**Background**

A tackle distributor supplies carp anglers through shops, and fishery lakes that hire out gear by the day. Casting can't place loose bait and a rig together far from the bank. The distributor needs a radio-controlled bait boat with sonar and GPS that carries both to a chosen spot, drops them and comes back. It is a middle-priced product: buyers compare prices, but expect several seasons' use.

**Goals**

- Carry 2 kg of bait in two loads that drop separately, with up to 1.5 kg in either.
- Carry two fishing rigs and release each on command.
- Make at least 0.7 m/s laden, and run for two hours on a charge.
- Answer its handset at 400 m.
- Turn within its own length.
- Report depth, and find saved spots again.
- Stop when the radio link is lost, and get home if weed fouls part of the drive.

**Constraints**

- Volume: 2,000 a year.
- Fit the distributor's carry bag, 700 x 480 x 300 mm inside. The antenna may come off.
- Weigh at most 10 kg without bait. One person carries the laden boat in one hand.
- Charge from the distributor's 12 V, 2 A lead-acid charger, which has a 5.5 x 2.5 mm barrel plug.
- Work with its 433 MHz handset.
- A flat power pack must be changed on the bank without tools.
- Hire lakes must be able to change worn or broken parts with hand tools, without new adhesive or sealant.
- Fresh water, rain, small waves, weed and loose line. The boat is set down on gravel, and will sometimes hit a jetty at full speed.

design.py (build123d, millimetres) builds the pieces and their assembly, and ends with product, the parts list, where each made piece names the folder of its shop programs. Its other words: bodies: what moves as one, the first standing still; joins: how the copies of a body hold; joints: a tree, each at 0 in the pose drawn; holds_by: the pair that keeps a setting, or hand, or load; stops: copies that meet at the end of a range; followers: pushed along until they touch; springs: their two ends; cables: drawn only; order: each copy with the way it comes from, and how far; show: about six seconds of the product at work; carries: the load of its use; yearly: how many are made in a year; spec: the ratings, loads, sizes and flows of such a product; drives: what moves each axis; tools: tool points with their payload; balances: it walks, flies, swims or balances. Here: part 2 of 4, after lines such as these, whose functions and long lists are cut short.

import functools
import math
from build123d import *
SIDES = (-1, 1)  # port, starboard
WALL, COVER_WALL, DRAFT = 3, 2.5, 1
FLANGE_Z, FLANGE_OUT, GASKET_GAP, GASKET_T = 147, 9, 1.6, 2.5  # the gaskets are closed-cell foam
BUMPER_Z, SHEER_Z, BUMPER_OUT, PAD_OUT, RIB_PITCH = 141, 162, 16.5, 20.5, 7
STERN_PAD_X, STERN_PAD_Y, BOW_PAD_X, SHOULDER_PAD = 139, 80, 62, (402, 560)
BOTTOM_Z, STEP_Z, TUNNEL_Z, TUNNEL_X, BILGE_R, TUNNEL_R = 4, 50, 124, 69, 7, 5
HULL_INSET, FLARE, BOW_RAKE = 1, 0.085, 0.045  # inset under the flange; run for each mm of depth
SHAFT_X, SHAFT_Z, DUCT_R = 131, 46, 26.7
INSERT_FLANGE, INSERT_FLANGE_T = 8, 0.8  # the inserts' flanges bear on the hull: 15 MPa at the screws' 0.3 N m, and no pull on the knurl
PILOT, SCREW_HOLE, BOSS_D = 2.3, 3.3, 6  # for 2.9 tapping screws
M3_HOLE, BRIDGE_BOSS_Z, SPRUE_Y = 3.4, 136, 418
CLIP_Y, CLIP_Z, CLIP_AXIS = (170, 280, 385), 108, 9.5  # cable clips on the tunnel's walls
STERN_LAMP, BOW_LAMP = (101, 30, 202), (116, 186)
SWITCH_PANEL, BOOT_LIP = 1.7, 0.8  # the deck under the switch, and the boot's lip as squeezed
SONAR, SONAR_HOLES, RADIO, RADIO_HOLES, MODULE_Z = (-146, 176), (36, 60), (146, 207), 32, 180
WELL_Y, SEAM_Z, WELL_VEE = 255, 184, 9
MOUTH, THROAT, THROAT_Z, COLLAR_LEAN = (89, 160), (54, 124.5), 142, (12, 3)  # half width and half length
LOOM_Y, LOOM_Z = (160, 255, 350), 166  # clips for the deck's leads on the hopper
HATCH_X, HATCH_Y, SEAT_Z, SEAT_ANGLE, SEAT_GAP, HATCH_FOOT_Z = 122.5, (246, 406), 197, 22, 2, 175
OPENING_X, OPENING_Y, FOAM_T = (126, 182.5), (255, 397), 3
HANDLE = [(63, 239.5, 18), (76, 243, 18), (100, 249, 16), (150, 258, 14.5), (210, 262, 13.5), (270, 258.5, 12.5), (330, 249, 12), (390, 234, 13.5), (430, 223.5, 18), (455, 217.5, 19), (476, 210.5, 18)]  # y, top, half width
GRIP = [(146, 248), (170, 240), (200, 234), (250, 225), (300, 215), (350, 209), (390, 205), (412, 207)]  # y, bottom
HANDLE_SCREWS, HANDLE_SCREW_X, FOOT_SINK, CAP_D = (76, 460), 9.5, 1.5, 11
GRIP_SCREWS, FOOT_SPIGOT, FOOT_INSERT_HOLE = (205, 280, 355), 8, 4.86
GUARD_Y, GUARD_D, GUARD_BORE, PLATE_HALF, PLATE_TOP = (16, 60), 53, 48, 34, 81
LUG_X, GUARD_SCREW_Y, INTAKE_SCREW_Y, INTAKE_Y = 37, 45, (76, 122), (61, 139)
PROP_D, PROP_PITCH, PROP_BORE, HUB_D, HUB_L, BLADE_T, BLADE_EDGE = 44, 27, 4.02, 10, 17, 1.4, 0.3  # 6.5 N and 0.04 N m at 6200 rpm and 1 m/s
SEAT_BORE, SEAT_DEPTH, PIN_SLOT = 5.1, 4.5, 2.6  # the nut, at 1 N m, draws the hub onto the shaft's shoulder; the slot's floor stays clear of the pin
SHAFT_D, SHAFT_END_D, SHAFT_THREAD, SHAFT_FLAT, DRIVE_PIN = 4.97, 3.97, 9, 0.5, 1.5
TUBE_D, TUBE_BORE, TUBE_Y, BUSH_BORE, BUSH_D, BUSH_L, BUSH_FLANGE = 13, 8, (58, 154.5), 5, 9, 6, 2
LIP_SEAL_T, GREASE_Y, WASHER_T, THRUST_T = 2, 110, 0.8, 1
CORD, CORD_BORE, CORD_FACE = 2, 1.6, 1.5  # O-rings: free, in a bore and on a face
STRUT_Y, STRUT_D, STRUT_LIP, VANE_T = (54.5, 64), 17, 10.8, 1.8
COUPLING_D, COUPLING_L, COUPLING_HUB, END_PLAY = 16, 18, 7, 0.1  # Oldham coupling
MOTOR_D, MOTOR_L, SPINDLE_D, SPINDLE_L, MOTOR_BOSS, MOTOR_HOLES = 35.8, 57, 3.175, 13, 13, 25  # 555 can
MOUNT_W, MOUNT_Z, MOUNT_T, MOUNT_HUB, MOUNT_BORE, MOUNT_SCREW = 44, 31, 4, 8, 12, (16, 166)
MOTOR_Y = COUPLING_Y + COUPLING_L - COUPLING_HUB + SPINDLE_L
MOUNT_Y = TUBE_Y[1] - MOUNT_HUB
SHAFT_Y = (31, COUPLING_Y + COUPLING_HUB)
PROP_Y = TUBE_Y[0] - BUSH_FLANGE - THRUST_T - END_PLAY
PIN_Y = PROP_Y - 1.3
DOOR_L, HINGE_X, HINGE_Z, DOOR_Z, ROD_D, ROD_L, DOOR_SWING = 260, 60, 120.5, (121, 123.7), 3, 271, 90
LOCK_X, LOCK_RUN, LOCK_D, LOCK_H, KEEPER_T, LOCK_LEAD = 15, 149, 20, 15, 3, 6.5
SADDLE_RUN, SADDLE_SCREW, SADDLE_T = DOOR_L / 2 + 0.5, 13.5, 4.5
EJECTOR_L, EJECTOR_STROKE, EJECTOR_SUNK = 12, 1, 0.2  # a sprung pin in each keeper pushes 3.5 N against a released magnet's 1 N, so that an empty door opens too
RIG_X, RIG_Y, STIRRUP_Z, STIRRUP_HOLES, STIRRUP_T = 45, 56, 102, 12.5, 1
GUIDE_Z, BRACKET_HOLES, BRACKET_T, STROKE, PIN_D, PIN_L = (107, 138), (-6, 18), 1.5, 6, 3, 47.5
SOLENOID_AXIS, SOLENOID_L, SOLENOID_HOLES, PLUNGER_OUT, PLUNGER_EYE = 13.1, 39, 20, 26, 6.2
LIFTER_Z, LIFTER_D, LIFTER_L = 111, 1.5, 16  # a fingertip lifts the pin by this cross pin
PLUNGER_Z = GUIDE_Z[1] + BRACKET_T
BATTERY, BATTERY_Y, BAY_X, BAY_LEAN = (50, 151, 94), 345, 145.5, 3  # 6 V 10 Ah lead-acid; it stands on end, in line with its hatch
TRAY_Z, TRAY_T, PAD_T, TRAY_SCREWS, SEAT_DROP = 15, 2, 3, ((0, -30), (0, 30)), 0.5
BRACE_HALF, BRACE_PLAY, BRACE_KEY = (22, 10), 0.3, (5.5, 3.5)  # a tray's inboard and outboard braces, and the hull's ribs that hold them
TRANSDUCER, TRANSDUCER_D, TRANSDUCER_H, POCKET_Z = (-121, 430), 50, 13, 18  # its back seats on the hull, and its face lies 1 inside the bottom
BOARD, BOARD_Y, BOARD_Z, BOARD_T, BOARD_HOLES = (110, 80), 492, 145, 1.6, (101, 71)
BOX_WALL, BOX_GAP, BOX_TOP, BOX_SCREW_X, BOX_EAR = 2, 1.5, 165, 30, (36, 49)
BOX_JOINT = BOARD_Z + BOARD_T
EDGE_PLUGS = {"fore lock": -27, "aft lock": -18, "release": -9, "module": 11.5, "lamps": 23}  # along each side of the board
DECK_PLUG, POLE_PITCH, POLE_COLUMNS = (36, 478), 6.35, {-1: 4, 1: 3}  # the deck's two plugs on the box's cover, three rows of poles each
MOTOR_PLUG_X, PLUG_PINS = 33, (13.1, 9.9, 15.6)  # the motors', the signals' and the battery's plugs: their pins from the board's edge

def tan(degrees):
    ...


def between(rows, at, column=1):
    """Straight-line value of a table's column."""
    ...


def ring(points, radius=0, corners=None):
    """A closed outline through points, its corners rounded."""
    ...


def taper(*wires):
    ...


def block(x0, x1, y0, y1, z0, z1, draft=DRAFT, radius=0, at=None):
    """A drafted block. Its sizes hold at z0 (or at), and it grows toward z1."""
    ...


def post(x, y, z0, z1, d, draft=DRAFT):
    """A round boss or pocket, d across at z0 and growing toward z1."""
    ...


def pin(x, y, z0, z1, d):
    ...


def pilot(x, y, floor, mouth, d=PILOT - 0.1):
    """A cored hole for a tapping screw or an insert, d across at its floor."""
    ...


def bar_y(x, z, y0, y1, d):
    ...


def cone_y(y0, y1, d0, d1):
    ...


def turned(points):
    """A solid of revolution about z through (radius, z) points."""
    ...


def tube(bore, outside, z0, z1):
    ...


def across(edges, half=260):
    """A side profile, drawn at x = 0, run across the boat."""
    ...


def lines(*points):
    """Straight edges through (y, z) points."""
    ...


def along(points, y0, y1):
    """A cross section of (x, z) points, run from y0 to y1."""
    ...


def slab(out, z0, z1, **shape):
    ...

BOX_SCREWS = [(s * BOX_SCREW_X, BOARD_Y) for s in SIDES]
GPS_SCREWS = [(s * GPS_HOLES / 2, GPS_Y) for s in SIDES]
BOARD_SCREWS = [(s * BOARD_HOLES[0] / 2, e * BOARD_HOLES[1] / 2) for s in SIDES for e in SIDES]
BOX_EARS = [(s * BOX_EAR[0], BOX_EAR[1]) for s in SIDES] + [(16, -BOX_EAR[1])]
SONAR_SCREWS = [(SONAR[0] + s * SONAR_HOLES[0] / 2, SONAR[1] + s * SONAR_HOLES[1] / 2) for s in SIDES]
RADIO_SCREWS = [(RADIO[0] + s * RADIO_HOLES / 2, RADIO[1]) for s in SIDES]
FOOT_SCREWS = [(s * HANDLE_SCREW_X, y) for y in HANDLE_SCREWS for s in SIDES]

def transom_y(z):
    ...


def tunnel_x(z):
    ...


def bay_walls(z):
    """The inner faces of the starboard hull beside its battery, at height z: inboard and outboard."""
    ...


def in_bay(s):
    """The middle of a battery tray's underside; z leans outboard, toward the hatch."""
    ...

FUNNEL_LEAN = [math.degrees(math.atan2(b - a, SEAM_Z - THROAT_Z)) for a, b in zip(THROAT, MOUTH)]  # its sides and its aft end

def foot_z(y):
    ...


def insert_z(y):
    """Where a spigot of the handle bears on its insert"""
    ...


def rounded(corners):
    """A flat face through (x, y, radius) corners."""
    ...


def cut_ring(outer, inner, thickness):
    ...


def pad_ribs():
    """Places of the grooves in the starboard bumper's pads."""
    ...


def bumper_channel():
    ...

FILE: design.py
@functools.cache
def make_starboard_bumper():
    # The halves are bonded end to end at the stem and the stern, and the ring stretches off the flanges
    with BuildPart() as pads:
        add(slab(PAD_OUT, BUMPER_Z, SHEER_Z, corner=17))
        fillet(pads.edges().group_by(Axis.Z)[0] + pads.edges().group_by(Axis.Z)[-1], 3.5)
        zones = [[(STERN_PAD_X - 8, 12), (STERN_PAD_X + 4, -6), (230, -6), (230, STERN_PAD_Y - 8), (204, STERN_PAD_Y + 10)],
                 [(200, SHOULDER_PAD[0] - 10), (232, SHOULDER_PAD[0] + 18), (232, 570), (156, SHOULDER_PAD[1] + 4), (120, SHOULDER_PAD[1] - 1), (120, 450)],
                 [(-5, 590), (BOW_PAD_X + 4, 590), (BOW_PAD_X + 2, 650), (-5, 650)]]
        add(Compound([Solid.extrude(Face(ring([(x, y, 130) for x, y in zone])), (0, 0, 40)) for zone in zones]).solids()[0].fuse(*[Solid.extrude(Face(ring([(x, y, 130) for x, y in zone])), (0, 0, 40)) for zone in zones[1:]]), mode=Mode.INTERSECT)
    with BuildPart() as bumper:
        add(slab(BUMPER_OUT, BUMPER_Z, SHEER_Z, corner=14))
        fillet(bumper.edges().group_by(Axis.Z)[0] + bumper.edges().group_by(Axis.Z)[-1], 3)
        add(pads.part)
        add([slab(0.5, 130, 170), bumper_channel(), block(-250, 0, -20, 660, 130, 170, 0)], mode=Mode.SUBTRACT)
        add([pin(x, y, 130, 170, 3) for x, y in pad_ribs()], mode=Mode.SUBTRACT)
    return bumper.part


def make_port_bumper():
    with BuildPart() as bumper:
        add(mirror(make_starboard_bumper(), about=Plane.YZ, mode=Mode.PRIVATE))
    return bumper.part


def handle_rim(rise=0):
    """The side profile of the handle's lower edge: two feet and an arch."""
    aft, fore = WELL_Y - MOUTH[1] - 3, WELL_Y + MOUTH[1] + WELL_VEE + 2
    arch = [(aft, foot_z(aft)), *((y, top - 7) for y, top, _ in HANDLE[3:8]), (fore, foot_z(fore))]
    up = lambda y, z: (y, z + rise)
    return [*lines(up(0, foot_z(0)), up(*arch[0])), Edge.make_spline([(0, *up(*p)) for p in arch]), *lines(up(*arch[-1]), up(540, foot_z(540)))]


def under_handle(rise=0):
    return across([*handle_rim(rise), *lines((540, foot_z(540) + rise), (540, 150), (0, 150), (0, foot_z(0) + rise))], 80)


def strap(wall):
    rows = [(y + wall * ((k == 0) - (k == len(HANDLE) - 1)), top - wall, half - wall) for k, (y, top, half) in enumerate(HANDLE)]
    return Solid.make_loft([ring([(-half - 0.6, y, top - 14), (half + 0.6, y, top - 14), (half - 0.3, y, top), (0.3 - half, y, top)], 3.2 - wall, (2, 3)) for y, top, half in rows])


def head_z(y):
    """Where a handle screw bears."""
    return round(foot_z(y) + 3.5)


def grip_joint_z(y):
    return between(HANDLE, y) - 13


HANDLE_RIB_X, HANDLE_RIB = 6.6, [(150, 250.5), (172, 245), (205, 240), (280, 231), (345, 220)]  # y, z of the ribs' lower edge


def handle_ribs(grow=0):
    """Two deep ribs that carry the boat's weight; the grip hides them."""
    aft, fore = [(y, foot_z(y) + 0.3) for y in (HANDLE_SCREWS[0] + 4, 93)], [(y, foot_z(y) + 0.3) for y in (406, HANDLE_SCREWS[1] - 4)]
    edge = [(y, z - grow) for y, z in aft + HANDLE_RIB + fore]
    side = across(lines(*edge, (edge[-1][0], 270), (edge[0][0], 270), edge[0]), 20)
    return [side & block(s * (HANDLE_RIB_X - 0.55 - grow), s * (HANDLE_RIB_X + 0.55 + grow), 0, 500, 205, 270, 0.55) for s in SIDES]


@functools.cache
def make_handle():
    with BuildPart() as room:
        add(strap(2.3))
        add([post(x, y, foot_z(y) - 4, 260, CAP_D + 3.4, 0.6) for x, y in FOOT_SCREWS], mode=Mode.SUBTRACT)
    top = Edge.make_spline([(0, y, z - 1.3) for y, z, _ in HANDLE])
    under_top = across([top, *lines((HANDLE[-1][0], HANDLE[-1][1] - 1.3), (HANDLE[-1][0], 190), (HANDLE[0][0], 190), (HANDLE[0][0], HANDLE[0][1] - 1.3))], 20)
    with BuildPart() as handle:
        add(strap(0) & block(-30, 30, HANDLE[0][0], HANDLE[-1][0], 270, 190, 1.5, at=foot_z(HANDLE[-1][0])))
        add([room.part, under_handle()], mode=Mode.SUBTRACT)
        add([rib & under_top for rib in handle_ribs()])
        add([post(0, y, grip_joint_z(y), between(HANDLE, y) - 1.2, BOSS_D) for y in GRIP_SCREWS])
        add([post(x, y, insert_z(y), head_z(y) - 1, FOOT_SPIGOT) for x, y in FOOT_SCREWS])
        add([pilot(0, y, between(HANDLE, y) - 3, 200) for y in GRIP_SCREWS], mode=Mode.SUBTRACT)
        add([post(x, y, head_z(y), 260, CAP_D, 0.6) for x, y in FOOT_SCREWS], mode=Mode.SUBTRACT)
        add([pin(x, y, 190, 260, 4.4) for x, y in FOOT_SCREWS], mode=Mode.SUBTRACT)
    return handle.part


def grip_body(wall):
    def section(y, bottom):
        half, top = between(HANDLE, y, 2) - wall - 0.2, between(HANDLE, y)
        low = half - (top - 7 - bottom) * tan(3)
        return ring([(-half - 7 * tan(3), y, top), (-low, y, bottom + wall), (low, y, bottom + wall), (half + 7 * tan(3), y, top)], 6.5 - wall, (1, 2))
    ends = block(-30, 30, GRIP[0][0] + 6 + wall, GRIP[-1][0] - 6 - wall, 200, 265, 2, at=245)
    return Solid.make_loft([section(y, min(bottom, between(HANDLE, y) - 12)) for y, bottom in GRIP]) & ends


def rib_notches():
    """Where the handle's ribs pass the grip's ends"""
    return [rib & block(-20, 20, y - 9, y + 9, 200, 270, 0) for rib in handle_ribs(0.3) for y in (GRIP[0][0] + 6, GRIP[-1][0] - 6)]


@functools.cache
def make_grip():
    """The black underside of the handle."""
    with BuildPart() as room:
        add(grip_body(2.3))
        add([post(0, y, grip_joint_z(y), 200, 10.4) for y in GRIP_SCREWS], mode=Mode.SUBTRACT)
    with BuildPart() as grip:
        add(grip_body(0) & under_handle())
        add([room.part, *rib_notches()], mode=Mode.SUBTRACT)
        add([post(0, y, grip_joint_z(y) - 2, 200, 6.2) for y in GRIP_SCREWS], mode=Mode.SUBTRACT)
        add([pin(0, y, 200, 265, SCREW_HOLE) for y in GRIP_SCREWS], mode=Mode.SUBTRACT)
    return grip.part


CAP_H = 8


def make_screw_cap():
    with BuildPart() as cap:
        add(turned([(4.2, 0), (CAP_D / 2 + 0.2, 0), (CAP_D / 2 + 0.1, CAP_H), (0, CAP_H), (0, CAP_H - 1.6), (4.1, CAP_H - 1.6)]))
        fillet(cap.edges().filter_by(GeomType.CIRCLE).sort_by(Axis.Z)[-1], 1.8)
    return cap.part


def make_socket_cap():
    """Rubber cap with a stem that plugs the charging socket."""
    with BuildPart() as cap:
        add(turned([(7.9, 0), (9.7, 0), (9.5, 4.2), (0, 4.2), (0, -3), (2.8, -3), (3.3, -2), (3.3, 1.5), (7.85, 1.5)]))
        fillet(cap.edges().filter_by(GeomType.CIRCLE).sort_by(Axis.Z)[-1], 1.8)
    return cap.part


def plate_y(z):
    """The face of the transom, at z above the shaft."""
    return transom_y(SHAFT_Z + z)


SPOKE_L, LUG_T, INTAKE_WALL = 6, 2.5, 2.8
SLOT, SLOT_PITCH = (4.8, 21), (7.2, 24.5)  # in the trough's bottom
GILL_X, GILL_W, GILL_PITCH, GILL_TOP = 19.4, 6.4, 9.2, -3  # up its sides; slots and gills pass nearly three times the propeller's disc


def guard_throat():
    """The guard's bore, from its cross forward."""
    return cone_y(GUARD_Y[0] + SPOKE_L, GUARD_Y[1] + 1, GUARD_BORE - 0.6, GUARD_BORE + 0.3)


def strut_seat():
    """The steeper cone in the guard's mouth, which keeps the strut off the blades."""
    return cone_y(STRUT_Y[0] - 0.5, GUARD_Y[1] + 2, GUARD_BORE, GUARD_BORE + 2.2)


def make_guard():
    """The propeller's ring with its cross; the shaft's axis is x = z = 0."""
    y0, y1 = GUARD_Y
    top, step = PLATE_TOP - SHAFT_Z, STEP_Z - SHAFT_Z
    leaning = lambda t: across(lines((plate_y(-40) - t, -40), (plate_y(-40), -40), (plate_y(40), 40), (plate_y(40) - t, 40), (plate_y(-40) - t, -40)), 60)
    with BuildPart() as guard:
        add([cone_y(y0, plate_y(0), GUARD_D - 0.6, GUARD_D), cone_y(plate_y(0), y1, GUARD_D, GUARD_D - 0.8)])
        add(cone_y(y0, y1, GUARD_D + 5, GUARD_D + 6.6) & leaning(4))  # collar
        add(along([(-LUG_X - 5, step - LUG_T - 0.3), (LUG_X + 5, step - LUG_T - 0.3), (LUG_X + 5, step + 1), (PLATE_HALF, step + 3), (PLATE_HALF, top), (-PLATE_HALF, top), (-PLATE_HALF, step + 3), (-LUG_X - 5, step + 1)], y0, y1) & leaning(1.6))
        lug = Solid.extrude(Face(ring([(x, y, step) for x, y in ((-LUG_X - 5, plate_y(step) - 0.5), (LUG_X + 5, plate_y(step) - 0.5), (LUG_X + 4.5, GUARD_SCREW_Y + 6), (-LUG_X - 4.5, GUARD_SCREW_Y + 6))], 3, (2, 3))), (0, 0, -2 * LUG_T))
        under = lambda y: step - LUG_T + (y - GUARD_SCREW_Y) * tan(0.6)
        add(lug & across(lines((y0, under(y0)), (y1, under(y1)), (y1, top), (y0, top), (y0, under(y0)))))  # lugs under the hull's step
        add([cone_y(y0 - 1, y0 + SPOKE_L, GUARD_BORE, GUARD_BORE - 0.6), guard_throat(), strut_seat()], mode=Mode.SUBTRACT)
        spoke = lambda y, half: ring([(-half, y, -GUARD_D / 2 + 1.5), (half, y, -GUARD_D / 2 + 1.5), (half, y, GUARD_D / 2 - 1.5), (-half, y, GUARD_D / 2 - 1.5)])
        cross = taper(spoke(y0, 0.9), spoke(y0 + SPOKE_L, 1.1))
        add([cross, cross.rotate(Axis.Y, 90)])
        add([pin(s * LUG_X, GUARD_SCREW_Y, -5, 10, SCREW_HOLE) for s in SIDES], mode=Mode.SUBTRACT)
    return guard.part


def make_tube_strut():
    """Four vanes seat the stern tube's end in the guard's tapered mouth; the hub's lip stops on the bush and keeps line from the thrust washer"""
    (y0, y1), widest, stop = STRUT_Y, GUARD_Y[1], TUBE_Y[0] - BUSH_FLANGE
    reach = GUARD_BORE / 2 + 1
    vane = lambda y, t, r: ring([(-t / 2, y, -r), (t / 2, y, -r), (t / 2, y, r), (-t / 2, y, r)])
    tail = taper(vane(y0, 1, reach), vane(widest, VANE_T, reach)) & strut_seat()
    nose = taper(vane(widest, VANE_T, reach - 1), vane(widest + 2, 1, reach - 2))
    with BuildPart() as strut:
        add([cone_y(y0, widest, STRUT_D - 0.4, STRUT_D), cone_y(widest, y1, STRUT_D, STRUT_D - 0.6)])
        add([half.rotate(Axis.Y, turn) for half in (tail, nose) for turn in (0, 90)])
        add([cone_y(stop, y1, TUBE_D + 0.1, TUBE_D + 0.3), bar_y(0, 0, y0, y1, STRUT_LIP)], mode=Mode.SUBTRACT)
    return strut.part


def scoop_shell(wall):
    def section(y, depth, radius):
        half, top = DUCT_R + 2 - wall, STEP_Z - SHAFT_Z + wall
        return ring([(-half, y, top), (1 - half, y, wall - depth), (half - 1, y, wall - depth), (half, y, top)], radius - wall, (1, 2))
    return taper(section(INTAKE_Y[0] - 2, 27, 25), section(INTAKE_Y[1] + 2, 36, 14))


def intake_slots():
    middle = sum(INTAKE_Y) / 2
    places = [(i * SLOT_PITCH[0], middle + k * SLOT_PITCH[1]) for i in range(-2, 3) for k in range(-1, 2)]
    slots = [block(x - SLOT[0] / 2, x + SLOT[0] / 2, y - SLOT[1] / 2, y + SLOT[1] / 2, -12, -45, 0.6, 1.5, at=-25) for x, y in places]
    return slots + [block(s * GILL_X, s * 32, y - GILL_W / 2, y + GILL_W / 2, GILL_TOP, -45, 0.6, at=-15) for s in SIDES for k in range(8) for y in [middle + (k - 3.5) * GILL_PITCH]]


def make_intake_cover():
    """Slotted trough under the shaft that keeps weed from the propeller"""
    step = STEP_Z - SHAFT_Z
    with BuildPart() as cover:
        add(scoop_shell(0) & block(-60, 60, *INTAKE_Y, -45, step, at=step))
        with BuildSketch(Plane.XY.offset(step)):
            with Locations((0, sum(INTAKE_Y) / 2)):
                RectangleRounded(2 * LUG_X + 10, INTAKE_Y[1] - INTAKE_Y[0] - 12, 4)
        extrude(amount=-LUG_T)
        add([scoop_shell(INTAKE_WALL), *intake_slots()], mode=Mode.SUBTRACT)
        add([pin(s * LUG_X, y, -5, 10, SCREW_HOLE) for s in SIDES for y in INTAKE_SCREW_Y], mode=Mode.SUBTRACT)
    return cover.part


BLADE_X, BLADE_AXES = 12.8, (9.2, 9)  # middle and half sizes of a blade's outline
BLADE_STATIONS = (4, 4.6, 5.6, 7, 9, 11, 13, 15, 17, 19, 20.4, 21.3, 21.8)
CAST_EDGE, FAIRED_X = 1.3, (7, 11)  # the edges keep their cast thickness at the root, and thin out between these stations


def blade_rise(x):
    return PROP_PITCH / (2 * math.pi * x)


def blade_half_chord(x):
    return BLADE_AXES[1] * math.sqrt(1 - ((x - BLADE_X) / BLADE_AXES[0]) ** 2)


def blade_face(x, y, e, cast=False):
    """A point of a blade's fore (-1) or aft (1) face. The section is a lens on the helicoid: thickest at mid chord, and faired to both edges and to the tip."""
    rise, half = blade_rise(x), blade_half_chord(x)
    edge = CAST_EDGE if cast else min(max(between(list(zip(FAIRED_X, (CAST_EDGE, BLADE_EDGE))), x), BLADE_EDGE), CAST_EDGE)
    full = BLADE_T * (1 + (PROP_D / 2 - x) / 40)
    thick = edge + (full - edge) * (half / BLADE_AXES[1] if x > BLADE_X else 1) * (1 - (y / half) ** 2)
    return Vector(x, y, HUB_L / 2 + y * rise + e * thick / 2 * math.hypot(1, rise))


def blade_section(x, cast):
    back, front = ([blade_face(x, e * k * blade_half_chord(x), e, cast) for k in (1, 0, -1)] for e in (1, -1))
    return Wire([Edge.make_spline(back, parameters=[0, 1, 2]), Edge.make_line(back[-1], front[0]), Edge.make_spline(front, parameters=[0, 1, 2]), Edge.make_line(front[-1], back[0])])


def propeller_blank(cast=False):
    """Hub and blades, with their edges as cast or faired."""
    with BuildPart() as blank:
        Cylinder(HUB_D / 2, HUB_L, align=(Align.CENTER, Align.CENTER, Align.MIN))
        with PolarLocations(0, 3):
            add(Solid.make_loft([blade_section(x, cast) for x in BLADE_STATIONS]))
        Box(DRIVE_PIN + 0.3, 2 * HUB_D, 2 * PIN_SLOT, rotation=(0, 0, 90), mode=Mode.SUBTRACT)  # slot for the drive pin
    return blank.part


def make_starboard_propeller():
    """Right-handed, three blades; z points aft"""
    with BuildPart() as propeller:
        add(propeller_blank())
        Cylinder(PROP_BORE / 2, 3 * HUB_L, mode=Mode.SUBTRACT)
        Cylinder(SEAT_BORE / 2, 2 * SEAT_DEPTH, mode=Mode.SUBTRACT)
    return propeller.part


def make_port_propeller():
    with BuildPart() as propeller:
        add(mirror(make_starboard_propeller(), about=Plane.XZ, mode=Mode.PRIVATE))
    return propeller.part


SHAFT_L, SHAFT_SEAT = SHAFT_Y[1] - SHAFT_Y[0], SHAFT_Y[1] - PROP_Y + SEAT_DEPTH
FLAT_RUN, FLAT_R, SHAFT_CONE = 5.5, 3, (8, 9.5)  # the flat lies on a nose that passes inside the seal's lip, and a cone of 18 degrees opens the lip


def make_shaft():
    """z points aft from the coupling's end"""
    r, end, run_out = SHAFT_D / 2, SHAFT_END_D / 2, SHAFT_L - SHAFT_THREAD
    with BuildPart() as shaft:
        add(turned([(0, 0), (end - 0.5, 0), (end, 0.5), (end, SHAFT_CONE[0]), (r, SHAFT_CONE[1]), (r, SHAFT_SEAT), (end, SHAFT_SEAT), (end, run_out), (2, run_out), (2, SHAFT_L - 0.5), (1.5, SHAFT_L), (0, SHAFT_L)]))
        with BuildSketch(Plane.YZ):  # flat for the set screw
            add(rounded([(end - SHAFT_FLAT, -1, 0), (8, -1, 0), (8, FLAT_RUN + FLAT_R, 0), (end - SHAFT_FLAT, FLAT_RUN + FLAT_R, FLAT_R)]))
        extrude(amount=SHAFT_D, both=True, mode=Mode.SUBTRACT)
        with Locations((0, 0, SHAFT_Y[1] - PIN_Y)):
            Cylinder(DRIVE_PIN / 2, 2 * SHAFT_D, rotation=(0, 90, 0), mode=Mode.SUBTRACT)
    return shaft.part


TUBE_L, TUBE_NOSE = TUBE_Y[1] - TUBE_Y[0], MOUNT_BORE + 0.04  # pressed into the mount, up to its shoulder
BUSH_SEATS = (BUSH_L + 0.5 + LIP_SEAL_T, BUSH_L + 1)  # fore, with the lip seal behind the bush, and aft
TUBE_LEAD, TUBE_LEAD_ANGLE = 2, 15  # the O-ring's lead-in at the aft end, to ISO 3601-2; tumbling rounds its edges
TUBE_TAIL = TUBE_D - 2 * TUBE_LEAD * tan(TUBE_LEAD_ANGLE)


def tube_shoulder(d):
    """z at which the tube's shoulder is d across: a cone of 45 degrees that seats in the mount's countersink"""
    return MOUNT_HUB - MOUNT_LEAD + (d - MOUNT_BORE) / 2


def make_stern_tube():
    """Packed with waterproof grease through its port; z points aft from the mount"""
    mouth = lambda seat: [(TUBE_BORE / 2, seat), (BUSH_D / 2, seat), (BUSH_D / 2, 0.3), (BUSH_D / 2 + 0.3, 0)]
    nose = [(TUBE_NOSE / 2 - 0.3, 0), (TUBE_NOSE / 2, 0.3), *((d / 2, tube_shoulder(d)) for d in (TUBE_NOSE, TUBE_D))]
    lead_in = [(TUBE_D / 2, TUBE_L - TUBE_LEAD), (TUBE_TAIL / 2, TUBE_L)]
    with BuildPart() as tube:
        add(turned([*mouth(BUSH_SEATS[0]), *nose, *lead_in, *((r, TUBE_L - z) for r, z in mouth(BUSH_SEATS[1])[::-1])]))
        add(bar_y(0, TUBE_Y[1] - GREASE_Y, -TUBE_D, 0, 3), mode=Mode.SUBTRACT)
    return tube.part


DRIVER_HOLE, MOUNT_LEAD = 6.5, 0.3


def mount_section():
    """Corners (y, z, radius) of the channel, about the shaft's axis."""
    base, inner = MOUNT_Z - SHAFT_Z, MOTOR_Y - MOUNT_T
    return [(MOUNT_Y, base, 0.5), (MOTOR_Y, base, 0.5), (MOTOR_Y, 18, 1), (inner, 18, 1), (inner, base + MOUNT_T, 2), (TUBE_Y[1], base + MOUNT_T, 2), (TUBE_Y[1], 11, 1), (MOUNT_Y, 11, 1)]


def make_motor_mount():
    """Pilots the motor's boss and the stern tube on one line, and leads the motor's heat into the wetted tube"""
    with BuildPart() as mount:
        with BuildSketch(Plane.YZ):
            add(rounded(mount_section()))
        extrude(amount=MOUNT_W / 2, both=True)
        add([bar_y(0, 0, MOUNT_Y, TUBE_Y[1], MOUNT_BORE), cone_y(MOUNT_Y, MOUNT_Y + 1, MOUNT_BORE + 2 * MOUNT_LEAD, MOUNT_BORE + 2 * MOUNT_LEAD - 2)], mode=Mode.SUBTRACT)
        add([bar_y(0, 0, MOTOR_Y - MOUNT_T, MOTOR_Y, MOTOR_BOSS), cone_y(MOTOR_Y - 1, MOTOR_Y, MOTOR_BOSS + 2 * MOUNT_LEAD - 2, MOTOR_BOSS + 2 * MOUNT_LEAD)], mode=Mode.SUBTRACT)
        for s in SIDES:
            add([bar_y(s * MOTOR_HOLES / 2, 0, MOTOR_Y - MOUNT_T, MOTOR_Y, M3_HOLE), bar_y(s * MOTOR_HOLES / 2, 0, MOUNT_Y, TUBE_Y[1], DRIVER_HOLE),
                 pin(s * MOUNT_SCREW[0], MOUNT_SCREW[1], MOUNT_Z - SHAFT_Z, 0, M3_HOLE)], mode=Mode.SUBTRACT)
    return mount.part


KNUCKLE_L, TAB_T, TOE, DOOR_RIB = 12, 2.5, 20, 8.5
KEEPER_STEM = (5, TAB_T - 0.1)  # locates the keeper in the door's tab and lengthens its thread


def door_bores(past=1):
    return [pilot(0, 0, e * (DOOR_L / 2 - KNUCKLE_L - 0.01), e * (DOOR_L / 2 + past), ROD_D + 0.2).rotate(Axis.X, -90) for e in SIDES]


def make_door():
    """The starboard door about its hinge rod."""
    under, top = (z - HINGE_Z for z in DOOR_Z)
    tab, half = LOCK_X - HINGE_X, DOOR_L / 2
    toe = tunnel_x(HINGE_Z - TOE) - HINGE_X  # meets the tunnel's wall when the door hangs
    with BuildPart() as door:
        add(block(0.6 - HINGE_X, -2.2, -half, half, top, under, 0))
        add([block(x - 0.7, x + 0.7, -run, run, -DOOR_RIB, under) for x, run in ((-6, half - 1), (tab - 6.2, LOCK_RUN), (tab + 6.2, LOCK_RUN))])
        web = along([(-5.8, 1), (-5.8, -3), (1 - TOE, -toe + 0.2), (-TOE, -toe), (-TOE - 2, -toe), (tab + 6.2, 0.5 - DOOR_RIB), (tab - 6.2, 0.5 - DOOR_RIB), (2.5 - HINGE_X, under), (2.5 - HINGE_X, 1)], -half, half)
        add([web & block(-70, 0, y - 0.7, y + 0.7, -toe - 1, 2, 0.6) for y in (-108, -36, 36, 108)])
        for e in SIDES:
            y0, y1 = sorted((e * (half - KNUCKLE_L), e * half))
            add([bar_y(0, 0, y0, y1, 2 * top), block(-5.8, -1, y0, y1, top, -1.5, 0)])  # knuckle
            add([block(tab - 6.5, tab + 6.5, e * (half - 2), e * LOCK_RUN, under - TAB_T, under, 0), pin(tab, e * LOCK_RUN, under - TAB_T, under, LOCK_D)])
        add([*door_bores(), *(pin(tab, e * LOCK_RUN, -5, 2, KEEPER_STEM[0] + 0.25) for e in SIDES)], mode=Mode.SUBTRACT)
    return door.part


def make_hinge_rod():
    with BuildPart() as rod:
        Cylinder(ROD_D / 2, ROD_L)
    return rod.part


ROD_DROP, ROD_SEAT = TUNNEL_Z - HINGE_Z, ROD_L / 2 - SADDLE_RUN + 0.3


def saddle_slot():
    return bar_y(0, -ROD_DROP, -1, ROD_SEAT, ROD_D + 0.1) + block(-ROD_D / 2 - 0.05, ROD_D / 2 + 0.05, -1, ROD_SEAT, -ROD_DROP, 1)


def make_hinge_saddle():
    """Holds a rod's end under the bridge, z = 0; y points away from the door"""
    with BuildPart() as saddle:
        add(block(-4, 4, 0, ROD_SEAT + 2.2, -ROD_DROP - 3.6, 0, 1.5, at=0))
        fillet(saddle.edges().group_by(Axis.Z)[0].filter_by(Axis.Y), 3)
        add(block(-3.9, 3.9, 4, SADDLE_SCREW + 6.5, -SADDLE_T, 0, radius=2, at=0))
        add([saddle_slot(), post(0, SADDLE_SCREW, -SADDLE_T - 1, 1, SCREW_HOLE, 0.6)], mode=Mode.SUBTRACT)
    return saddle.part


def make_keeper():
    with BuildPart() as keeper:
        add(turned([(1.5, -KEEPER_STEM[1]), (KEEPER_STEM[0] / 2, -KEEPER_STEM[1]), (KEEPER_STEM[0] / 2, 0), (LOCK_D / 2, 0), (LOCK_D / 2, KEEPER_T - 0.3), (LOCK_D / 2 - 0.3, KEEPER_T), (1.5, KEEPER_T)]))
    return keeper.part


EYE_L, EYE_RUN, EYE_HOLE = 6, 3, 3.2
PIN_TOP = PLUNGER_Z + PLUNGER_EYE + EYE_RUN

def make_release_pin():
    """Wire with a flattened eye, which hangs in the plunger's slot; z = 0 is the eye's end."""
    with BuildPart() as release:
        with BuildSketch(Plane.XY.offset(-EYE_L)) as flat:
            RectangleRounded(1.96 * PIN_D, 0.4 * PIN_D, 0.2)
        with BuildSketch(Plane.XY.offset(-EYE_L - 1.2 * PIN_D)) as shank:
            Circle(PIN_D / 2)
        loft()
        extrude(flat.sketch, EYE_L, dir=(0, 0, 1))
        extrude(shank.sketch, PIN_L - EYE_L - 1.2 * PIN_D, dir=(0, 0, -1))
        chamfer(release.edges().sort_by(Axis.Z)[0], 0.6)
        add([bar_y(0, -EYE_RUN, -2, 2, EYE_HOLE), bar_y(0, LIFTER_Z - PIN_TOP, -2, 2, LIFTER_D)], mode=Mode.SUBTRACT)
    return release.part


STIRRUP_W, STIRRUP_GAP, STIRRUP_HALF, STIRRUP_EYE = 10, 6, 17, 3.4


def make_stirrup():
    """Hat-shaped strip under the bridge, z = 0, that bears the release pin's tip."""
    t, x, low = STIRRUP_T, STIRRUP_GAP, STIRRUP_Z - TUNNEL_Z
    half = [(x + t, low, 2 * t), (x + t, -t, t), (STIRRUP_HALF, -t, 0), (STIRRUP_HALF, 0, 0), (x, 0, 2 * t), (x, low + t, t)]
    with BuildPart() as stirrup:
        with BuildSketch(Plane.XZ):
            add(rounded(half + [(-a, b, r) for a, b, r in half[::-1]]))
        extrude(amount=STIRRUP_W / 2, both=True)
        add([pin(x, 0, low - 1, 1, SCREW_HOLE) for x in (-STIRRUP_HOLES, STIRRUP_HOLES)] + [pin(0, 0, low - 1, 1, STIRRUP_EYE)], mode=Mode.SUBTRACT)
    return stirrup.part


BRACKET_W, BRACKET_TOE, BRACKET_H, BRACKET_KNEE, BRACKET_TIP, BRACKET_EYE = 46, 7, 62, 12, 9, 5.5
SOLENOID_SCREWS = [BRACKET_T + PLUNGER_OUT + SOLENOID_L / 2 + s * SOLENOID_HOLES / 2 for s in SIDES]


def make_solenoid_bracket():
    """Carries the solenoid, stops its plunger and holds down the pin's seal"""
    t, back = BRACKET_T, -SOLENOID_AXIS
    with BuildPart() as bracket:
        with BuildSketch(Plane.XZ):
            add(rounded([(BRACKET_TOE, 0, 0), (BRACKET_TOE, t, 0), (back, t, t), (back, BRACKET_H, 0), (back - t, BRACKET_H, 0), (back - t, 0, 2 * t)]))
        extrude(amount=BRACKET_W / 2, both=True)
        add([across(lines((s * BRACKET_W / 2, BRACKET_KNEE), (s * BRACKET_TIP, BRACKET_H), (s * BRACKET_W, BRACKET_H + 1), (s * BRACKET_W, BRACKET_KNEE), (s * BRACKET_W / 2, BRACKET_KNEE)), 20) for s in SIDES], mode=Mode.SUBTRACT)
        add([pin(0, 0, -1, 3, BRACKET_EYE), *(pin(BRACKET_HOLES[0], s * BRACKET_HOLES[1], -1, 3, M3_HOLE) for s in SIDES)], mode=Mode.SUBTRACT)
        with Locations(*[(back, 0, z) for z in SOLENOID_SCREWS]):
            Cylinder(M3_HOLE / 2, 6, rotation=(0, 90, 0), mode=Mode.SUBTRACT)
    return bracket.part


TRAY_X, TRAY_Y, TRAY_H = BATTERY[0] / 2 + 0.6, BATTERY[2] / 2 + 0.6, 82
TRAY_FLARE, TRAY_MOUTH = 4.5, 10  # the funnel that finds the battery
BRACE_T, BRACE_FACE, BRACE_FOOT = 2.2, 18, 30  # a web's thickness at the rim, the height that bears on the wall, and where it runs out


def tray_body(wall, past=0):
    level = lambda z, out: ring([(s * (TRAY_X + out), e * (TRAY_Y + out), z) for s, e in ((1, -1), (1, 1), (-1, 1), (-1, -1))], 1.5 + out)
    knee = TRAY_H - TRAY_MOUTH
    out = wall + knee * tan(DRAFT)
    return taper(level(TRAY_T - wall, wall), level(knee, out), level(TRAY_H + past, out + TRAY_FLARE * (1 + past / TRAY_MOUTH)))


def on_screw_seat(x, y):
    """Level when the tray leans."""
    return Location((x, y, 0), (0, -BAY_LEAN, 0))


def tray_brace(k):
    """Two webs under a shelf reach from the rim, level with the battery's middle, to the hull's inboard (0) or outboard (1) wall."""
    e, half = SIDES[k], BRACE_HALF[k]
    ends = [(in_bay(1).inverse() * Location((bay_walls(z)[k] - e * BRACE_PLAY, BATTERY_Y, z))).position for z in (BOTTOM_Z, FLANGE_Z)]
    wall = lambda z: (between([(p.Z, p.X) for p in ends], z), z)
    side = along([(0, TRAY_H), wall(TRAY_H), wall(TRAY_H - BRACE_FACE), (e * TRAY_X, BRACE_FOOT), (0, BRACE_FOOT)], -TRAY_Y, TRAY_Y)
    webs = [block(-90, 90, f * half - BRACE_T / 2, f * half + BRACE_T / 2, BRACE_FOOT - 1, TRAY_H + 1, 0.55, at=TRAY_H) for f in SIDES]
    return [side & shape for shape in (*webs, block(-90, 90, -half, half, TRAY_H - TRAY_T, TRAY_H + 1, 0))]


def make_battery_tray():
    """The shaft that a battery drops into; its screws only hold it down, and its braces take knocks"""
    with BuildPart() as tray:
        add([tray_body(TRAY_T), *tray_brace(0), *tray_brace(1)])
        add(tray_body(0, 1), mode=Mode.SUBTRACT)
        for x, y in TRAY_SCREWS:
            add(post(0, 0, -SEAT_DROP, 0.5, 11, 10).moved(on_screw_seat(x, y)))
            add([post(0, 0, TRAY_T - SEAT_DROP, TRAY_T + 1, 7, 10).moved(on_screw_seat(x, y)), pin(x, y, -2, 5, SCREW_HOLE + 0.2)], mode=Mode.SUBTRACT)
    return tray.part


PAD_HOLE = 8
PAD_OUTLINE = [(s * (TRAY_X - 0.5), e * (TRAY_Y - 0.5), 3) for s, e in ((1, -1), (1, 1), (-1, 1), (-1, -1))]


def make_battery_pad():
    with BuildPart() as pad:
        add(cut_ring(PAD_OUTLINE, [], PAD_T))
        add([pin(x, y, -1, 5, PAD_HOLE) for x, y in TRAY_SCREWS], mode=Mode.SUBTRACT)
    return pad.part


def box_block(wall, z0, z1):
    x, y = (size / 2 + BOX_GAP + BOX_WALL - wall for size in BOARD)
    return block(-x, x, -y, y, z0, z1, radius=5 - wall, at=BOX_JOINT)


def ear(x, y, z0, z1):
    return block(x - 3.3, x + 3.3, y + math.copysign(3.3, y), y - math.copysign(6.5, y), z0, z1, radius=3.1)


def make_electronics_box():
    with BuildPart() as box:
        add([box_block(0, BRIDGE_BOSS_Z, BOX_JOINT), *(ear(x, y, BOX_JOINT - 2.5, BOX_JOINT) for x, y in BOX_EARS), *(post(x, y, BOX_JOINT - 8, BOX_JOINT - 1, BOSS_D) for x, y in BOX_EARS)])
        add(box_block(BOX_WALL, BRIDGE_BOSS_Z + BOX_WALL, BOX_JOINT + 1), mode=Mode.SUBTRACT)
        add([post(x, y, BOARD_Z, BRIDGE_BOSS_Z + 1, BOSS_D) for x, y in BOARD_SCREWS])
        add([pilot(x, y, BRIDGE_BOSS_Z - 1, BOX_TOP) for x, y in BOARD_SCREWS + BOX_EARS] + [pin(x, 0, 130, 140, SCREW_HOLE) for x, _ in BOX_SCREWS], mode=Mode.SUBTRACT)
    return box.part


def box_windows():
    top = BOX_JOINT + 11
    return [block(-70, 70, min(EDGE_PLUGS.values()) - 5, max(EDGE_PLUGS.values()) + 5, top - 2.5, BOX_JOINT - 1, 3), block(-12, 12, 30, 55, top - 2.5, BOX_JOINT - 1, 3),
            *(block(x - half, x + half, -55, -30, top, BOX_JOINT - 1, 3) for x, half in ((-MOTOR_PLUG_X, 6.5), (0, 9), (MOTOR_PLUG_X, 6.5)))]


def make_box_cover():
    with BuildPart() as cover:
        add([box_block(0, BOX_TOP, BOX_JOINT), *(ear(x, y, BOX_JOINT + 2, BOX_JOINT) for x, y in BOX_EARS)])
        add([box_block(BOX_WALL, BOX_TOP - BOX_WALL, BOX_JOINT - 1), *box_windows()], mode=Mode.SUBTRACT)
        add([pin(x, y, 140, 150, SCREW_HOLE) for x, y in BOX_EARS], mode=Mode.SUBTRACT)
    return cover.part


BOARD_R, BOARD_HOLE = 3, 3.2


def make_main_board():
    with BuildPart() as board:
        with BuildSketch():
            RectangleRounded(*BOARD, BOARD_R)
            with Locations(*BOARD_SCREWS):
                Circle(BOARD_HOLE / 2, mode=Mode.SUBTRACT)
        extrude(amount=BOARD_T)
    return board.part


# Bought parts


def hexagon(flats, bore, height):
    with BuildPart() as nut:
        with BuildSketch():
            RegularPolygon(flats / 2, 6, major_radius=False)
            Circle(bore / 2, mode=Mode.SUBTRACT)
        extrude(amount=height)
    return nut.part


def make_pan_screw(d, length, head, high, point=False):
    tip = [(0.1 * d, -length), (d / 2, 0.8 * d - length)] if point else [(0.38 * d, -length), (d / 2, 0.12 * d - length)]
    with BuildPart() as screw:
        add(turned([(0, -length), *tip, (d / 2, 0), (head / 2, 0), (head / 2, 0.45 * high), (0.3 * head, high), (0, high)]))
        with Locations((0, 0, high)):
            Box(0.5 * head, 0.2 * d, high, mode=Mode.SUBTRACT)
            Box(0.2 * d, 0.5 * head, high, mode=Mode.SUBTRACT)
    return screw.part


def make_set_screw():
    with BuildPart() as screw:
        add(turned([(0, -4), (1.15, -4), (1.5, -3.64), (1.5, 0), (0, 0)]))
        with BuildSketch():
            RegularPolygon(0.75, 6, major_radius=False)
        extrude(amount=-1.56, mode=Mode.SUBTRACT)
    return screw.part


def make_lock_nut(d, flats, body, height):
    with BuildPart() as nut:
        add([hexagon(flats, d, body), turned([(d / 2, body), (0.47 * flats, body), (0.4 * flats, height), (d / 2, height)])])
    return nut.part


def make_flanged_insert():
    """Its flange's face lies on z = 0."""
    return turned([(1.5, 0), (INSERT_FLANGE / 2, 0), (INSERT_FLANGE / 2, -INSERT_FLANGE_T), (2, -INSERT_FLANGE_T), (2, -INSERT_FLANGE_T - 5), (1.5, -INSERT_FLANGE_T - 5)])


def make_o_ring(bore):
    with BuildPart() as o_ring:
        Torus((bore + CORD) / 2, CORD / 2)
    return o_ring.part


def make_ejector():
    """Spring plunger's body; its nose lies on z = 0."""
    with BuildPart() as body:
        add(pin(0, 0, -EJECTOR_L, 0, 3))
        chamfer(body.edges().filter_by(GeomType.CIRCLE), 0.3)
        add([pin(0, 0, -1, 0, 1.1), pin(0, 0, -8.85, -0.45, 1.48), block(-3, 3, -0.2, 0.2, -EJECTOR_L - 1, 0.5 - EJECTOR_L, 0)], mode=Mode.SUBTRACT)
    return body.part


def make_ejector_pin():
    """Standing out by its whole stroke."""
    with BuildPart() as nose:
        add([pin(0, 0, -0.45, EJECTOR_STROKE, 1), pin(0, 0, -1.05, -0.45, 1.42)])
        fillet(nose.edges().filter_by(GeomType.CIRCLE).sort_by(Axis.Z)[-1], 0.4)
    return nose.part


def make_spring_pin(d, length):
    return turned([(0, 0), (0.4 * d, 0), (d / 2, 0.1 * d), (d / 2, length - 0.1 * d), (0.4 * d, length), (0, length)])


def make_cap_screw():
    with BuildPart() as screw:
        add(turned([(0, -8), (1.15, -8), (1.5, -7.64), (1.5, 0), (2.75, 0), (2.75, 2.7), (2.5, 3), (0, 3)]))
        with BuildSketch(Plane.XY.offset(3)):
            RegularPolygon(1.25, 6, major_radius=False)
        extrude(amount=-1.65, mode=Mode.SUBTRACT)
    return screw.part


def make_lip_seal(bore, outside, height):
    """Free: its lips, which face the water at z = 0, stand into the shaft and the seat."""
    r0, r1, lip = bore / 2, outside / 2, 0.2
    return turned([(r0 - lip, 0), (r0 + 0.5, 0), (r0 + 0.8, height / 2), (r1 - 0.8, height / 2), (r1 - 0.5, 0), (r1 + lip, 0), (r1, height), (r0 + 0.05, height)])


TENON = (6, 1.6)


def make_coupling_hub(bore, turn):
    """z points from its back to its tenon, which is turned from y by turn; the set screw lies along y."""
    with BuildPart() as hub:
        add(pin(0, 0, 0, COUPLING_HUB + TENON[1], COUPLING_D))
        add([block(s * TENON[0] / 2, s * COUPLING_D, -COUPLING_D, COUPLING_D, COUPLING_HUB, COUPLING_L, 0).rotate(Axis.Z, turn) for s in SIDES], mode=Mode.SUBTRACT)
        add([pin(0, 0, -1, COUPLING_L, bore), bar_y(0, COUPLING_HUB / 2, 0, COUPLING_D, 3)], mode=Mode.SUBTRACT)
    return hub.part


def make_coupling_disc():
    """The hubs' tenons slide in its two crossed slots."""
    thick = COUPLING_L - 2 * COUPLING_HUB
    slot = lambda z0, z1: block(-TENON[0] / 2, TENON[0] / 2, -COUPLING_D, COUPLING_D, z0, z1, 0)
    with BuildPart() as disc:
        add(pin(0, 0, 0, thick, COUPLING_D))
        add([slot(-1, TENON[1]), slot(thick - TENON[1], thick + 1).rotate(Axis.Z, 90)], mode=Mode.SUBTRACT)
    return disc.part


def make_bush():
    """As pressed in: it is sold oversize for an H7 seat."""
    with BuildPart() as bush:
        add([tube(BUSH_BORE, BUSH_D, -BUSH_L, 0), tube(BUSH_BORE, TUBE_D, 0, BUSH_FLANGE)])
        rims = bush.edges().filter_by(GeomType.CIRCLE).group_by(Axis.Z)
        chamfer(rims[0] + rims[-1], 0.2)
    return bush.part


MOTOR_TABS, SPINDLE_FLAT, MOTOR_THREAD = 11.8, 1.15, 5.5


def make_motor():
    """555 can; its face lies on z = 0."""
    r, boss = MOTOR_D / 2, (MOTOR_BOSS - 0.03) / 2
    with BuildPart() as motor:
        add(turned([(0, -MOTOR_L - 3), (6.5, -MOTOR_L - 3), (6.5, -MOTOR_L), (r - 0.5, -MOTOR_L), (r - 0.5, 7 - MOTOR_L), (r, 7 - MOTOR_L), (r, -0.9), (r - 0.9, 0), (boss, 0), (boss, 4.5), (1.61, 4.5), (1.61, -6), (0, -6)]))
        add([block(s * MOTOR_TABS - 0.2, s * MOTOR_TABS + 0.2, -1.8, 1.8, -MOTOR_L - 6, -MOTOR_L, 0) for s in SIDES])  # terminals
        add([pin(s * MOTOR_HOLES / 2, 0, -MOTOR_THREAD, 1, 3) for s in SIDES] + [block(-6, 6, s * (r - 2), s * (r + 1), -15, -7, 0) for s in SIDES], mode=Mode.SUBTRACT)
    return motor.part


def make_motor_spindle():
    with BuildPart() as spindle:
        add(turned([(0, -5.5), (SPINDLE_D / 2, -5.5), (SPINDLE_D / 2, SPINDLE_L - 0.2), (SPINDLE_D / 2 - 0.2, SPINDLE_L), (0, SPINDLE_L)]))
        add(block(-2, 2, SPINDLE_FLAT, 2, 6, SPINDLE_L + 1, 0), mode=Mode.SUBTRACT)
    return spindle.part


FRAME_T, COIL_D, CORE_Z, PLUNGER_D, SPRING_L = 1.6, 21, 27.3, 10, STROKE + 8


def make_solenoid():
    """Frame, coil and core; the plunger leaves at z = 0."""
    with BuildPart() as solenoid:
        add(block(-SOLENOID_AXIS, 24 - SOLENOID_AXIS, -14, 14, 0, SOLENOID_L, 0))
        add(block(FRAME_T - SOLENOID_AXIS, 12, -15, 15, FRAME_T, SOLENOID_L - FRAME_T, 0), mode=Mode.SUBTRACT)
        add(pin(0, 0, FRAME_T, SOLENOID_L - FRAME_T, COIL_D))
        add([pin(0, 0, -1, CORE_Z, PLUNGER_D + 0.2), pin(0, 0, 0, SOLENOID_L + 1, 3.2)], mode=Mode.SUBTRACT)
        with Locations(*[(-SOLENOID_AXIS, 0, (SOLENOID_L + s * SOLENOID_HOLES) / 2) for s in SIDES]):
            Cylinder(1.5, 2 * FRAME_T + 1, rotation=(0, 90, 0), mode=Mode.SUBTRACT)
    return solenoid.part


def make_plunger():
    """Switched off, with its spring's clip, its slot and its push pin."""
    top = CORE_Z - STROKE
    with BuildPart() as plunger:
        add([pin(0, 0, -PLUNGER_OUT, top, PLUNGER_D), pin(0, 0, -SPRING_L - 0.6, -SPRING_L, PLUNGER_D + 3.2), pin(0, 0, top, SOLENOID_L + 1, 3)])
        add([block(-6, 6, -1.5, 1.5, -PLUNGER_OUT - 1, PLUNGER_EYE + 3.8 - PLUNGER_OUT, 0), bar_y(0, PLUNGER_EYE - PLUNGER_OUT, -6, 6, 3)], mode=Mode.SUBTRACT)
    return plunger.part


def make_door_lock():
    """Potted magnet with its release coil; its pole face lies on z = 0."""
    r = LOCK_D / 2
    return turned([(0, 0), (4, 0), (4, 0.3), (r - 2, 0.3), (r - 2, 0), (r, 0), (r, LOCK_H - 0.5), (r - 0.5, LOCK_H), (1.5, LOCK_H), (1.5, LOCK_H - 6), (0, LOCK_H - 6)])


TERMINAL = (15, -60, BATTERY[2] + 4)  # the tip of the plus tab


def make_battery():
    x, y, z = TERMINAL
    with BuildPart() as battery:
        add(block(-BATTERY[0] / 2, BATTERY[0] / 2, -BATTERY[1] / 2, BATTERY[1] / 2, 0, BATTERY[2], 0, 3))
        add([block(s * x - 2.4, s * x + 2.4, y - 10, y - 8, BATTERY[2], z, 0) for s in SIDES] + [block(s * x - 2.4, s * x + 2.4, y - 10, y, z - 0.4, z + 0.4, 0) for s in SIDES])
        add(block(-10, 10, -15, 60, BATTERY[2] - 0.5, BATTERY[2] + 1, 0, 2), mode=Mode.SUBTRACT)  # valve cover
    return battery.part


TAPE_W, TAPE_T, TAPE_LAP, LOOP_H = 20, 0.5, 50, 20


def make_lifting_tape():
    """Stuck to both sides of a battery's upper end, z = 0; its loop stands in the hatch's opening."""
    loop = lambda t, low: [(s * x, z) for s in SIDES for x, z in [(BATTERY[0] / 2 + t, low), (BATTERY[0] / 2 + t, t / 2), (9 + t / 2, LOOP_H + t)][::-s]]
    with BuildPart() as tape:
        add(along(loop(TAPE_T, -TAPE_LAP), -TAPE_W / 2, TAPE_W / 2))
        add(along(loop(0, -TAPE_LAP - 1), -TAPE_W, TAPE_W), mode=Mode.SUBTRACT)
    return tape.part


FUSE_L, FUSE_T, FUSE_X, FUSE_Y = 32, 12, (-6.5, 10.5, 19.5), -34  # on the battery's lid: the cap's end, the body's two sides, its middle
XT60, XT60_Y, XT60_PINS = (16, 16, 8), -65, 3.6  # on the lid, between the terminals


def make_battery_socket():
    """XT60, lying on its side; its mouth faces -y."""
    x, y, z = XT60
    with BuildPart() as socket:
        add([block(-x / 2, x / 2, 0, y / 2, 0, z, 0), block(1.2 - x / 2, x / 2 - 1.2, -y / 2, 0, 1.2, z - 1.2, 0)])
        add([bar_y(s * XT60_PINS, z / 2, -y, 0, 3.5) for s in SIDES], mode=Mode.SUBTRACT)
    return socket.part


def make_battery_plug():
    """XT60, as it sits on its socket."""
    x, y, z = XT60
    with BuildPart() as plug:
        add(block(-x / 2, x / 2, -y, 0, 0.1, z - 0.1, 0))
        add(block(1.2 - x / 2, x / 2 - 1.2, -y / 2, 1, 1.2, z - 1.2, 0), mode=Mode.SUBTRACT)
        add([bar_y(s * XT60_PINS, z / 2, -y / 2, -1, 3.5) for s in SIDES])
    return plug.part


def make_fuse_holder():
    """Lying on its side."""
    with BuildPart() as holder:
        add([block(*FUSE_X[1:], -FUSE_L / 2, FUSE_L / 2, 0, FUSE_T, 0, 2), block(FUSE_X[0], FUSE_X[1] + 2, -12, 12, 0.5, FUSE_T - 0.5, 0, 2)])
    return holder.part


def make_cable_clip():
    """Its band is drawn up on the bundle, which runs along y."""
    with BuildPart() as clip:
        add([block(-9.5, 9.5, -9.5, 9.5, 0, 3, 0, 2), bar_y(0, CLIP_AXIS, -4, 4, 15)])
        add(bar_y(0, CLIP_AXIS, -5, 5, 12.6), mode=Mode.SUBTRACT)
    return clip.part


def make_transducer():
    """Its back lies on z = 0."""
    r = TRANSDUCER_D / 2
    return turned([(0, -TRANSDUCER_H), (r - 3, -TRANSDUCER_H), (r, 3 - TRANSDUCER_H), (r, 0), (7, 0), (7, 26), (0, 26)])


HOUSING_L, HOUSING_IN, HOUSING_H = 27, 13, 3 * POLE_PITCH + 4  # of the deck's plugs and sockets


def plug_nose(columns, y0, y1):
    """The part of a plug that enters its socket, with its key."""
    x, z = columns * POLE_PITCH / 2 + 0.5, HOUSING_H / 2
    return [block(-x, x, y0, y1, 1.5, HOUSING_H - 1.5, 0), block(x - 1, x + 0.8, y0, y1, z + 3, z + 5, 0)]


def make_deck_socket(columns):
    """Lying on its side; its mouth, at y = 0, faces -y."""
    x = columns * POLE_PITCH / 2 + 2
    with BuildPart() as socket:
        add(block(-x, x, 0, HOUSING_L, 0, HOUSING_H, 0))
        add(plug_nose(columns, -1, HOUSING_IN), mode=Mode.SUBTRACT)
    return socket.part


def make_deck_plug(columns):
    """As it sits in its socket, with a latch at each side."""
    x, z = columns * POLE_PITCH / 2 + 2, HOUSING_H / 2
    with BuildPart() as plug:
        add(plug_nose(columns, HOUSING_IN - HOUSING_L, HOUSING_IN))
        add([block(-x - 1.5, x + 1.5, -5, -2, z - 3, z + 2, 0), *(block(s * x, s * (x + 1.5), -11, 7, z - 3, z + 2, 0) for s in SIDES)])
    return plug.part


LAMP_BARREL = 24
SEAL_T, SQUEEZED = 1, 0.8  # flat rubber washers, free and squeezed
TOOTHED_T = 0.4  # the lock washers under the solenoids' screws


def make_lamp():
    return turned([(0, -LAMP_BARREL), (5.6, -LAMP_BARREL), (6, 0.4 - LAMP_BARREL), (6, 0), (8, 0), (8, 1), (7, 2), (4, 2), (4, -2), (0, -2)])


def make_lens():
    with BuildPart() as lens:
        add(pin(0, 0, -2, 3.5, 8))
        fillet(lens.edges().group_by(Axis.Z)[-1], 1.4)
    return lens.part


SOCKET_TAG = 18.5


def make_charging_socket():
    """For a 5.5 x 2.5 barrel plug."""
    with BuildPart() as socket:
        add(turned([(0, -14), (6, -14), (6, 0), (8, 0), (8, 1.5), (7.5, 2), (3.15, 2), (3.15, -8), (1.2, -8), (1.2, -2.6), (0, -2.6)]))
        add([block(s * 3 - 0.2, s * 3 + 0.2, -1.1, 1.1, -SOCKET_TAG, -14, 0) for s in SIDES])
    return socket.part


FUSE_TAG = 31


def make_charge_fuse():
    """Panel holder for a 5 x 20 fuse, with its sealed screw cap."""
    with BuildPart() as holder:
        add(turned([(0, -26), (5, -26), (5, -12), (6, -12), (6, 0), (8, 0), (8, 0.5), (9.7, 0.5), (9.5, 4.7), (0, 4.7)]))
        fillet(holder.edges().filter_by(GeomType.CIRCLE).sort_by(Axis.Z)[-1], 1.8)
        add([block(s * 3 - 0.2, s * 3 + 0.2, -1.4, 1.4, -FUSE_TAG, -26, 0) for s in SIDES])
    return holder.part


SWITCH_TAB, SWITCH_TABS = 20, {"charge": -7, "common": 0, "run": 7}


def make_switch():
    """Snaps into a 19.4 x 13 cut-out, in a panel of 2.5 at most."""
    panel = SWITCH_PANEL + BOOT_LIP + 0.02
    with BuildPart() as switch:
        add([block(-10.5, 10.5, -7.5, 7.5, 0, 2, 0, 1), block(-9.3, 9.3, -6.35, 6.35, -12.5, 0, 0)])
        add([along([(s * 9.2, -panel), (s * 10.4, -panel), (s * 9.2, -9)], -3, 3) for s in SIDES])
        add([block(-8.45, 8.45, -5.65, 5.65, -4.6, 3, 0), bar_y(0, 1, -6.1, 6.1, 1.3)], mode=Mode.SUBTRACT)
        add([block(x - 0.4, x + 0.4, -2.4, 2.4, -SWITCH_TAB, -12.5, 0) for x in SWITCH_TABS.values()])
    return switch.part


def make_rocker():
    with BuildPart() as rocker:
        add(bar_y(0, 0, -5.5, 5.5, 16.6) & along([(0, 1.3), (8.3, 2.8), (8.3, -2), (-8.3, -2), (-8.3, 2.8)], -6, 6))
        add(bar_y(0, 0, -6.05, 6.05, 1.2))
    return rocker.part


def make_switch_boot():
    """Its lip is squeezed between the switch's rim and the deck."""
    with BuildPart() as boot:
        add(block(-11.7, 11.7, -8.7, 8.7, 7.2, -BOOT_LIP - 0.25, 2, 2, at=0))
        fillet(boot.edges().group_by(Axis.Z)[-1], 1.5)
        add([block(-10.5, 10.5, -7.5, 7.5, 0, 6.2, 0, 1), block(-9.3, 9.3, -6.35, 6.35, -2, 1, 0)], mode=Mode.SUBTRACT)
    return boot.part


ANTENNA_L, SMA = 160, 6.35  # SMA: 1/4-36


def make_antenna():
    with BuildPart() as antenna:
        add(turned([(5, 0), (7, 0), (7, 4), (5.8, 6), (5.3, 58), (6, 59), (7.5, 63), (7.5, ANTENNA_L), (0, ANTENNA_L), (0, 9), (SMA / 2, 9), (SMA / 2, 2), (5, 2)]))
        fillet(antenna.edges().filter_by(GeomType.CIRCLE).sort_by(Axis.Z)[-1], 6)
    return antenna.part


def make_antenna_socket():
    with BuildPart() as socket:
        add([pin(0, 0, -WALL - 10, 8.5, SMA), hexagon(9, 5, 2).moved(Location((0, 0, -WALL - SQUEEZED - 2)))])
    return socket.part


def module(size, holes, parts):
    """A small bought board with its cans and sockets: (x, y, length, width, height)."""
    with BuildPart() as board:
        add(block(-size[0] / 2, size[0] / 2, -size[1] / 2, size[1] / 2, 0, BOARD_T, 0, 2))
        add([block(x - a / 2, x + a / 2, y - b / 2, y + b / 2, BOARD_T, BOARD_T + high, 0) for x, y, a, b, high in parts])
        add([pin(x, y, -1, 3, BOARD_HOLE) for x, y in holes], mode=Mode.SUBTRACT)
    return board.part


def make_gps_module():
    return module((48, 36), [(x, 0) for x, _ in GPS_SCREWS], [(0, 4, 25, 25, 6), (0, -14, 17, 7, 6)])


def make_sonar_module():
    return module((44, 68), [(x - SONAR[0], SONAR[1] - y) for x, y in SONAR_SCREWS], [(-5, 12, 18, 18, 5), (-8, -14, 14, 14, 11), (18, 0, 8, 12, 6), (18, 16, 8, 8, 6)])


def make_radio_module():
    return module((40, 30), [(x - RADIO[0], 0) for x, _ in RADIO_SCREWS], [(0, 0, 18, 16, 4), (-16, -9.5, 8, 10, 6), (6, 12, 5, 5, 5)])


def up(x, y, z):
    return Location((x, y, z))


def down(x, y, z):
    return Location((x, y, z), (180, 0, 0))


def fore(s, y):
    return Location((s * SHAFT_X, y, SHAFT_Z), (-90, 0, 0))


def handed(s, x, y, z):
    """Upright at the starboard place, or turned end for end at the port place."""
    return Location((s * x, y, z), (0, 0, 90 - 90 * s))


def on_seat(s):
    """A hatch gasket lies face up to starboard and face down to port."""
    return up(s * HATCH_X, 0, SEAT_Z) * Rot(0, s * SEAT_ANGLE, 0) * up(0, 0, FOAM_T / 2) * Rot(0, 90 - 90 * s, 0) * up(0, 0, -FOAM_T / 2)


def on_battery(s):
    """On end in its tray, with its lid aft and its terminals uppermost."""
    return in_bay(s) * up(0, BATTERY[2] / 2, TRAY_T + PAD_T + BATTERY[1] / 2) * Rot(90, 0, 180)


def on_lid(s, y):
    return on_battery(s) * up(0, y, BATTERY[2])


def on_tunnel(s, y, z):
    """On the inner face of the tunnel's leaning wall."""
    return Location((s * (tunnel_x(z) + WALL), y, z), (0, s * (90 - math.degrees(math.atan(FLARE))), 0))


def on_hopper(s, y):
    """On the outer face of the hopper's port (-1) or starboard (1) side, or in the middle of its aft end (0); a bundle runs along y."""
    k = int(s == 0)
    out = THROAT[k] + (LOOM_Z - THROAT_Z) * tan(FUNNEL_LEAN[k]) + COVER_WALL / math.cos(math.radians(FUNNEL_LEAN[0]))
    return up(0, y, LOOM_Z) * Rot(0, 0, 90 * s - 90) * up(out, 0, 0) * Rot(0, 90 + FUNNEL_LEAN[k], 0)


def on_cover(s):
    """The mouth of a deck socket."""
    return up(s * DECK_PLUG[0], DECK_PLUG[1], BOX_TOP)


STERN_LAMPS = [Location((s * STERN_LAMP[0], *STERN_LAMP[1:]), (90, 0, 0)) for s in SIDES]
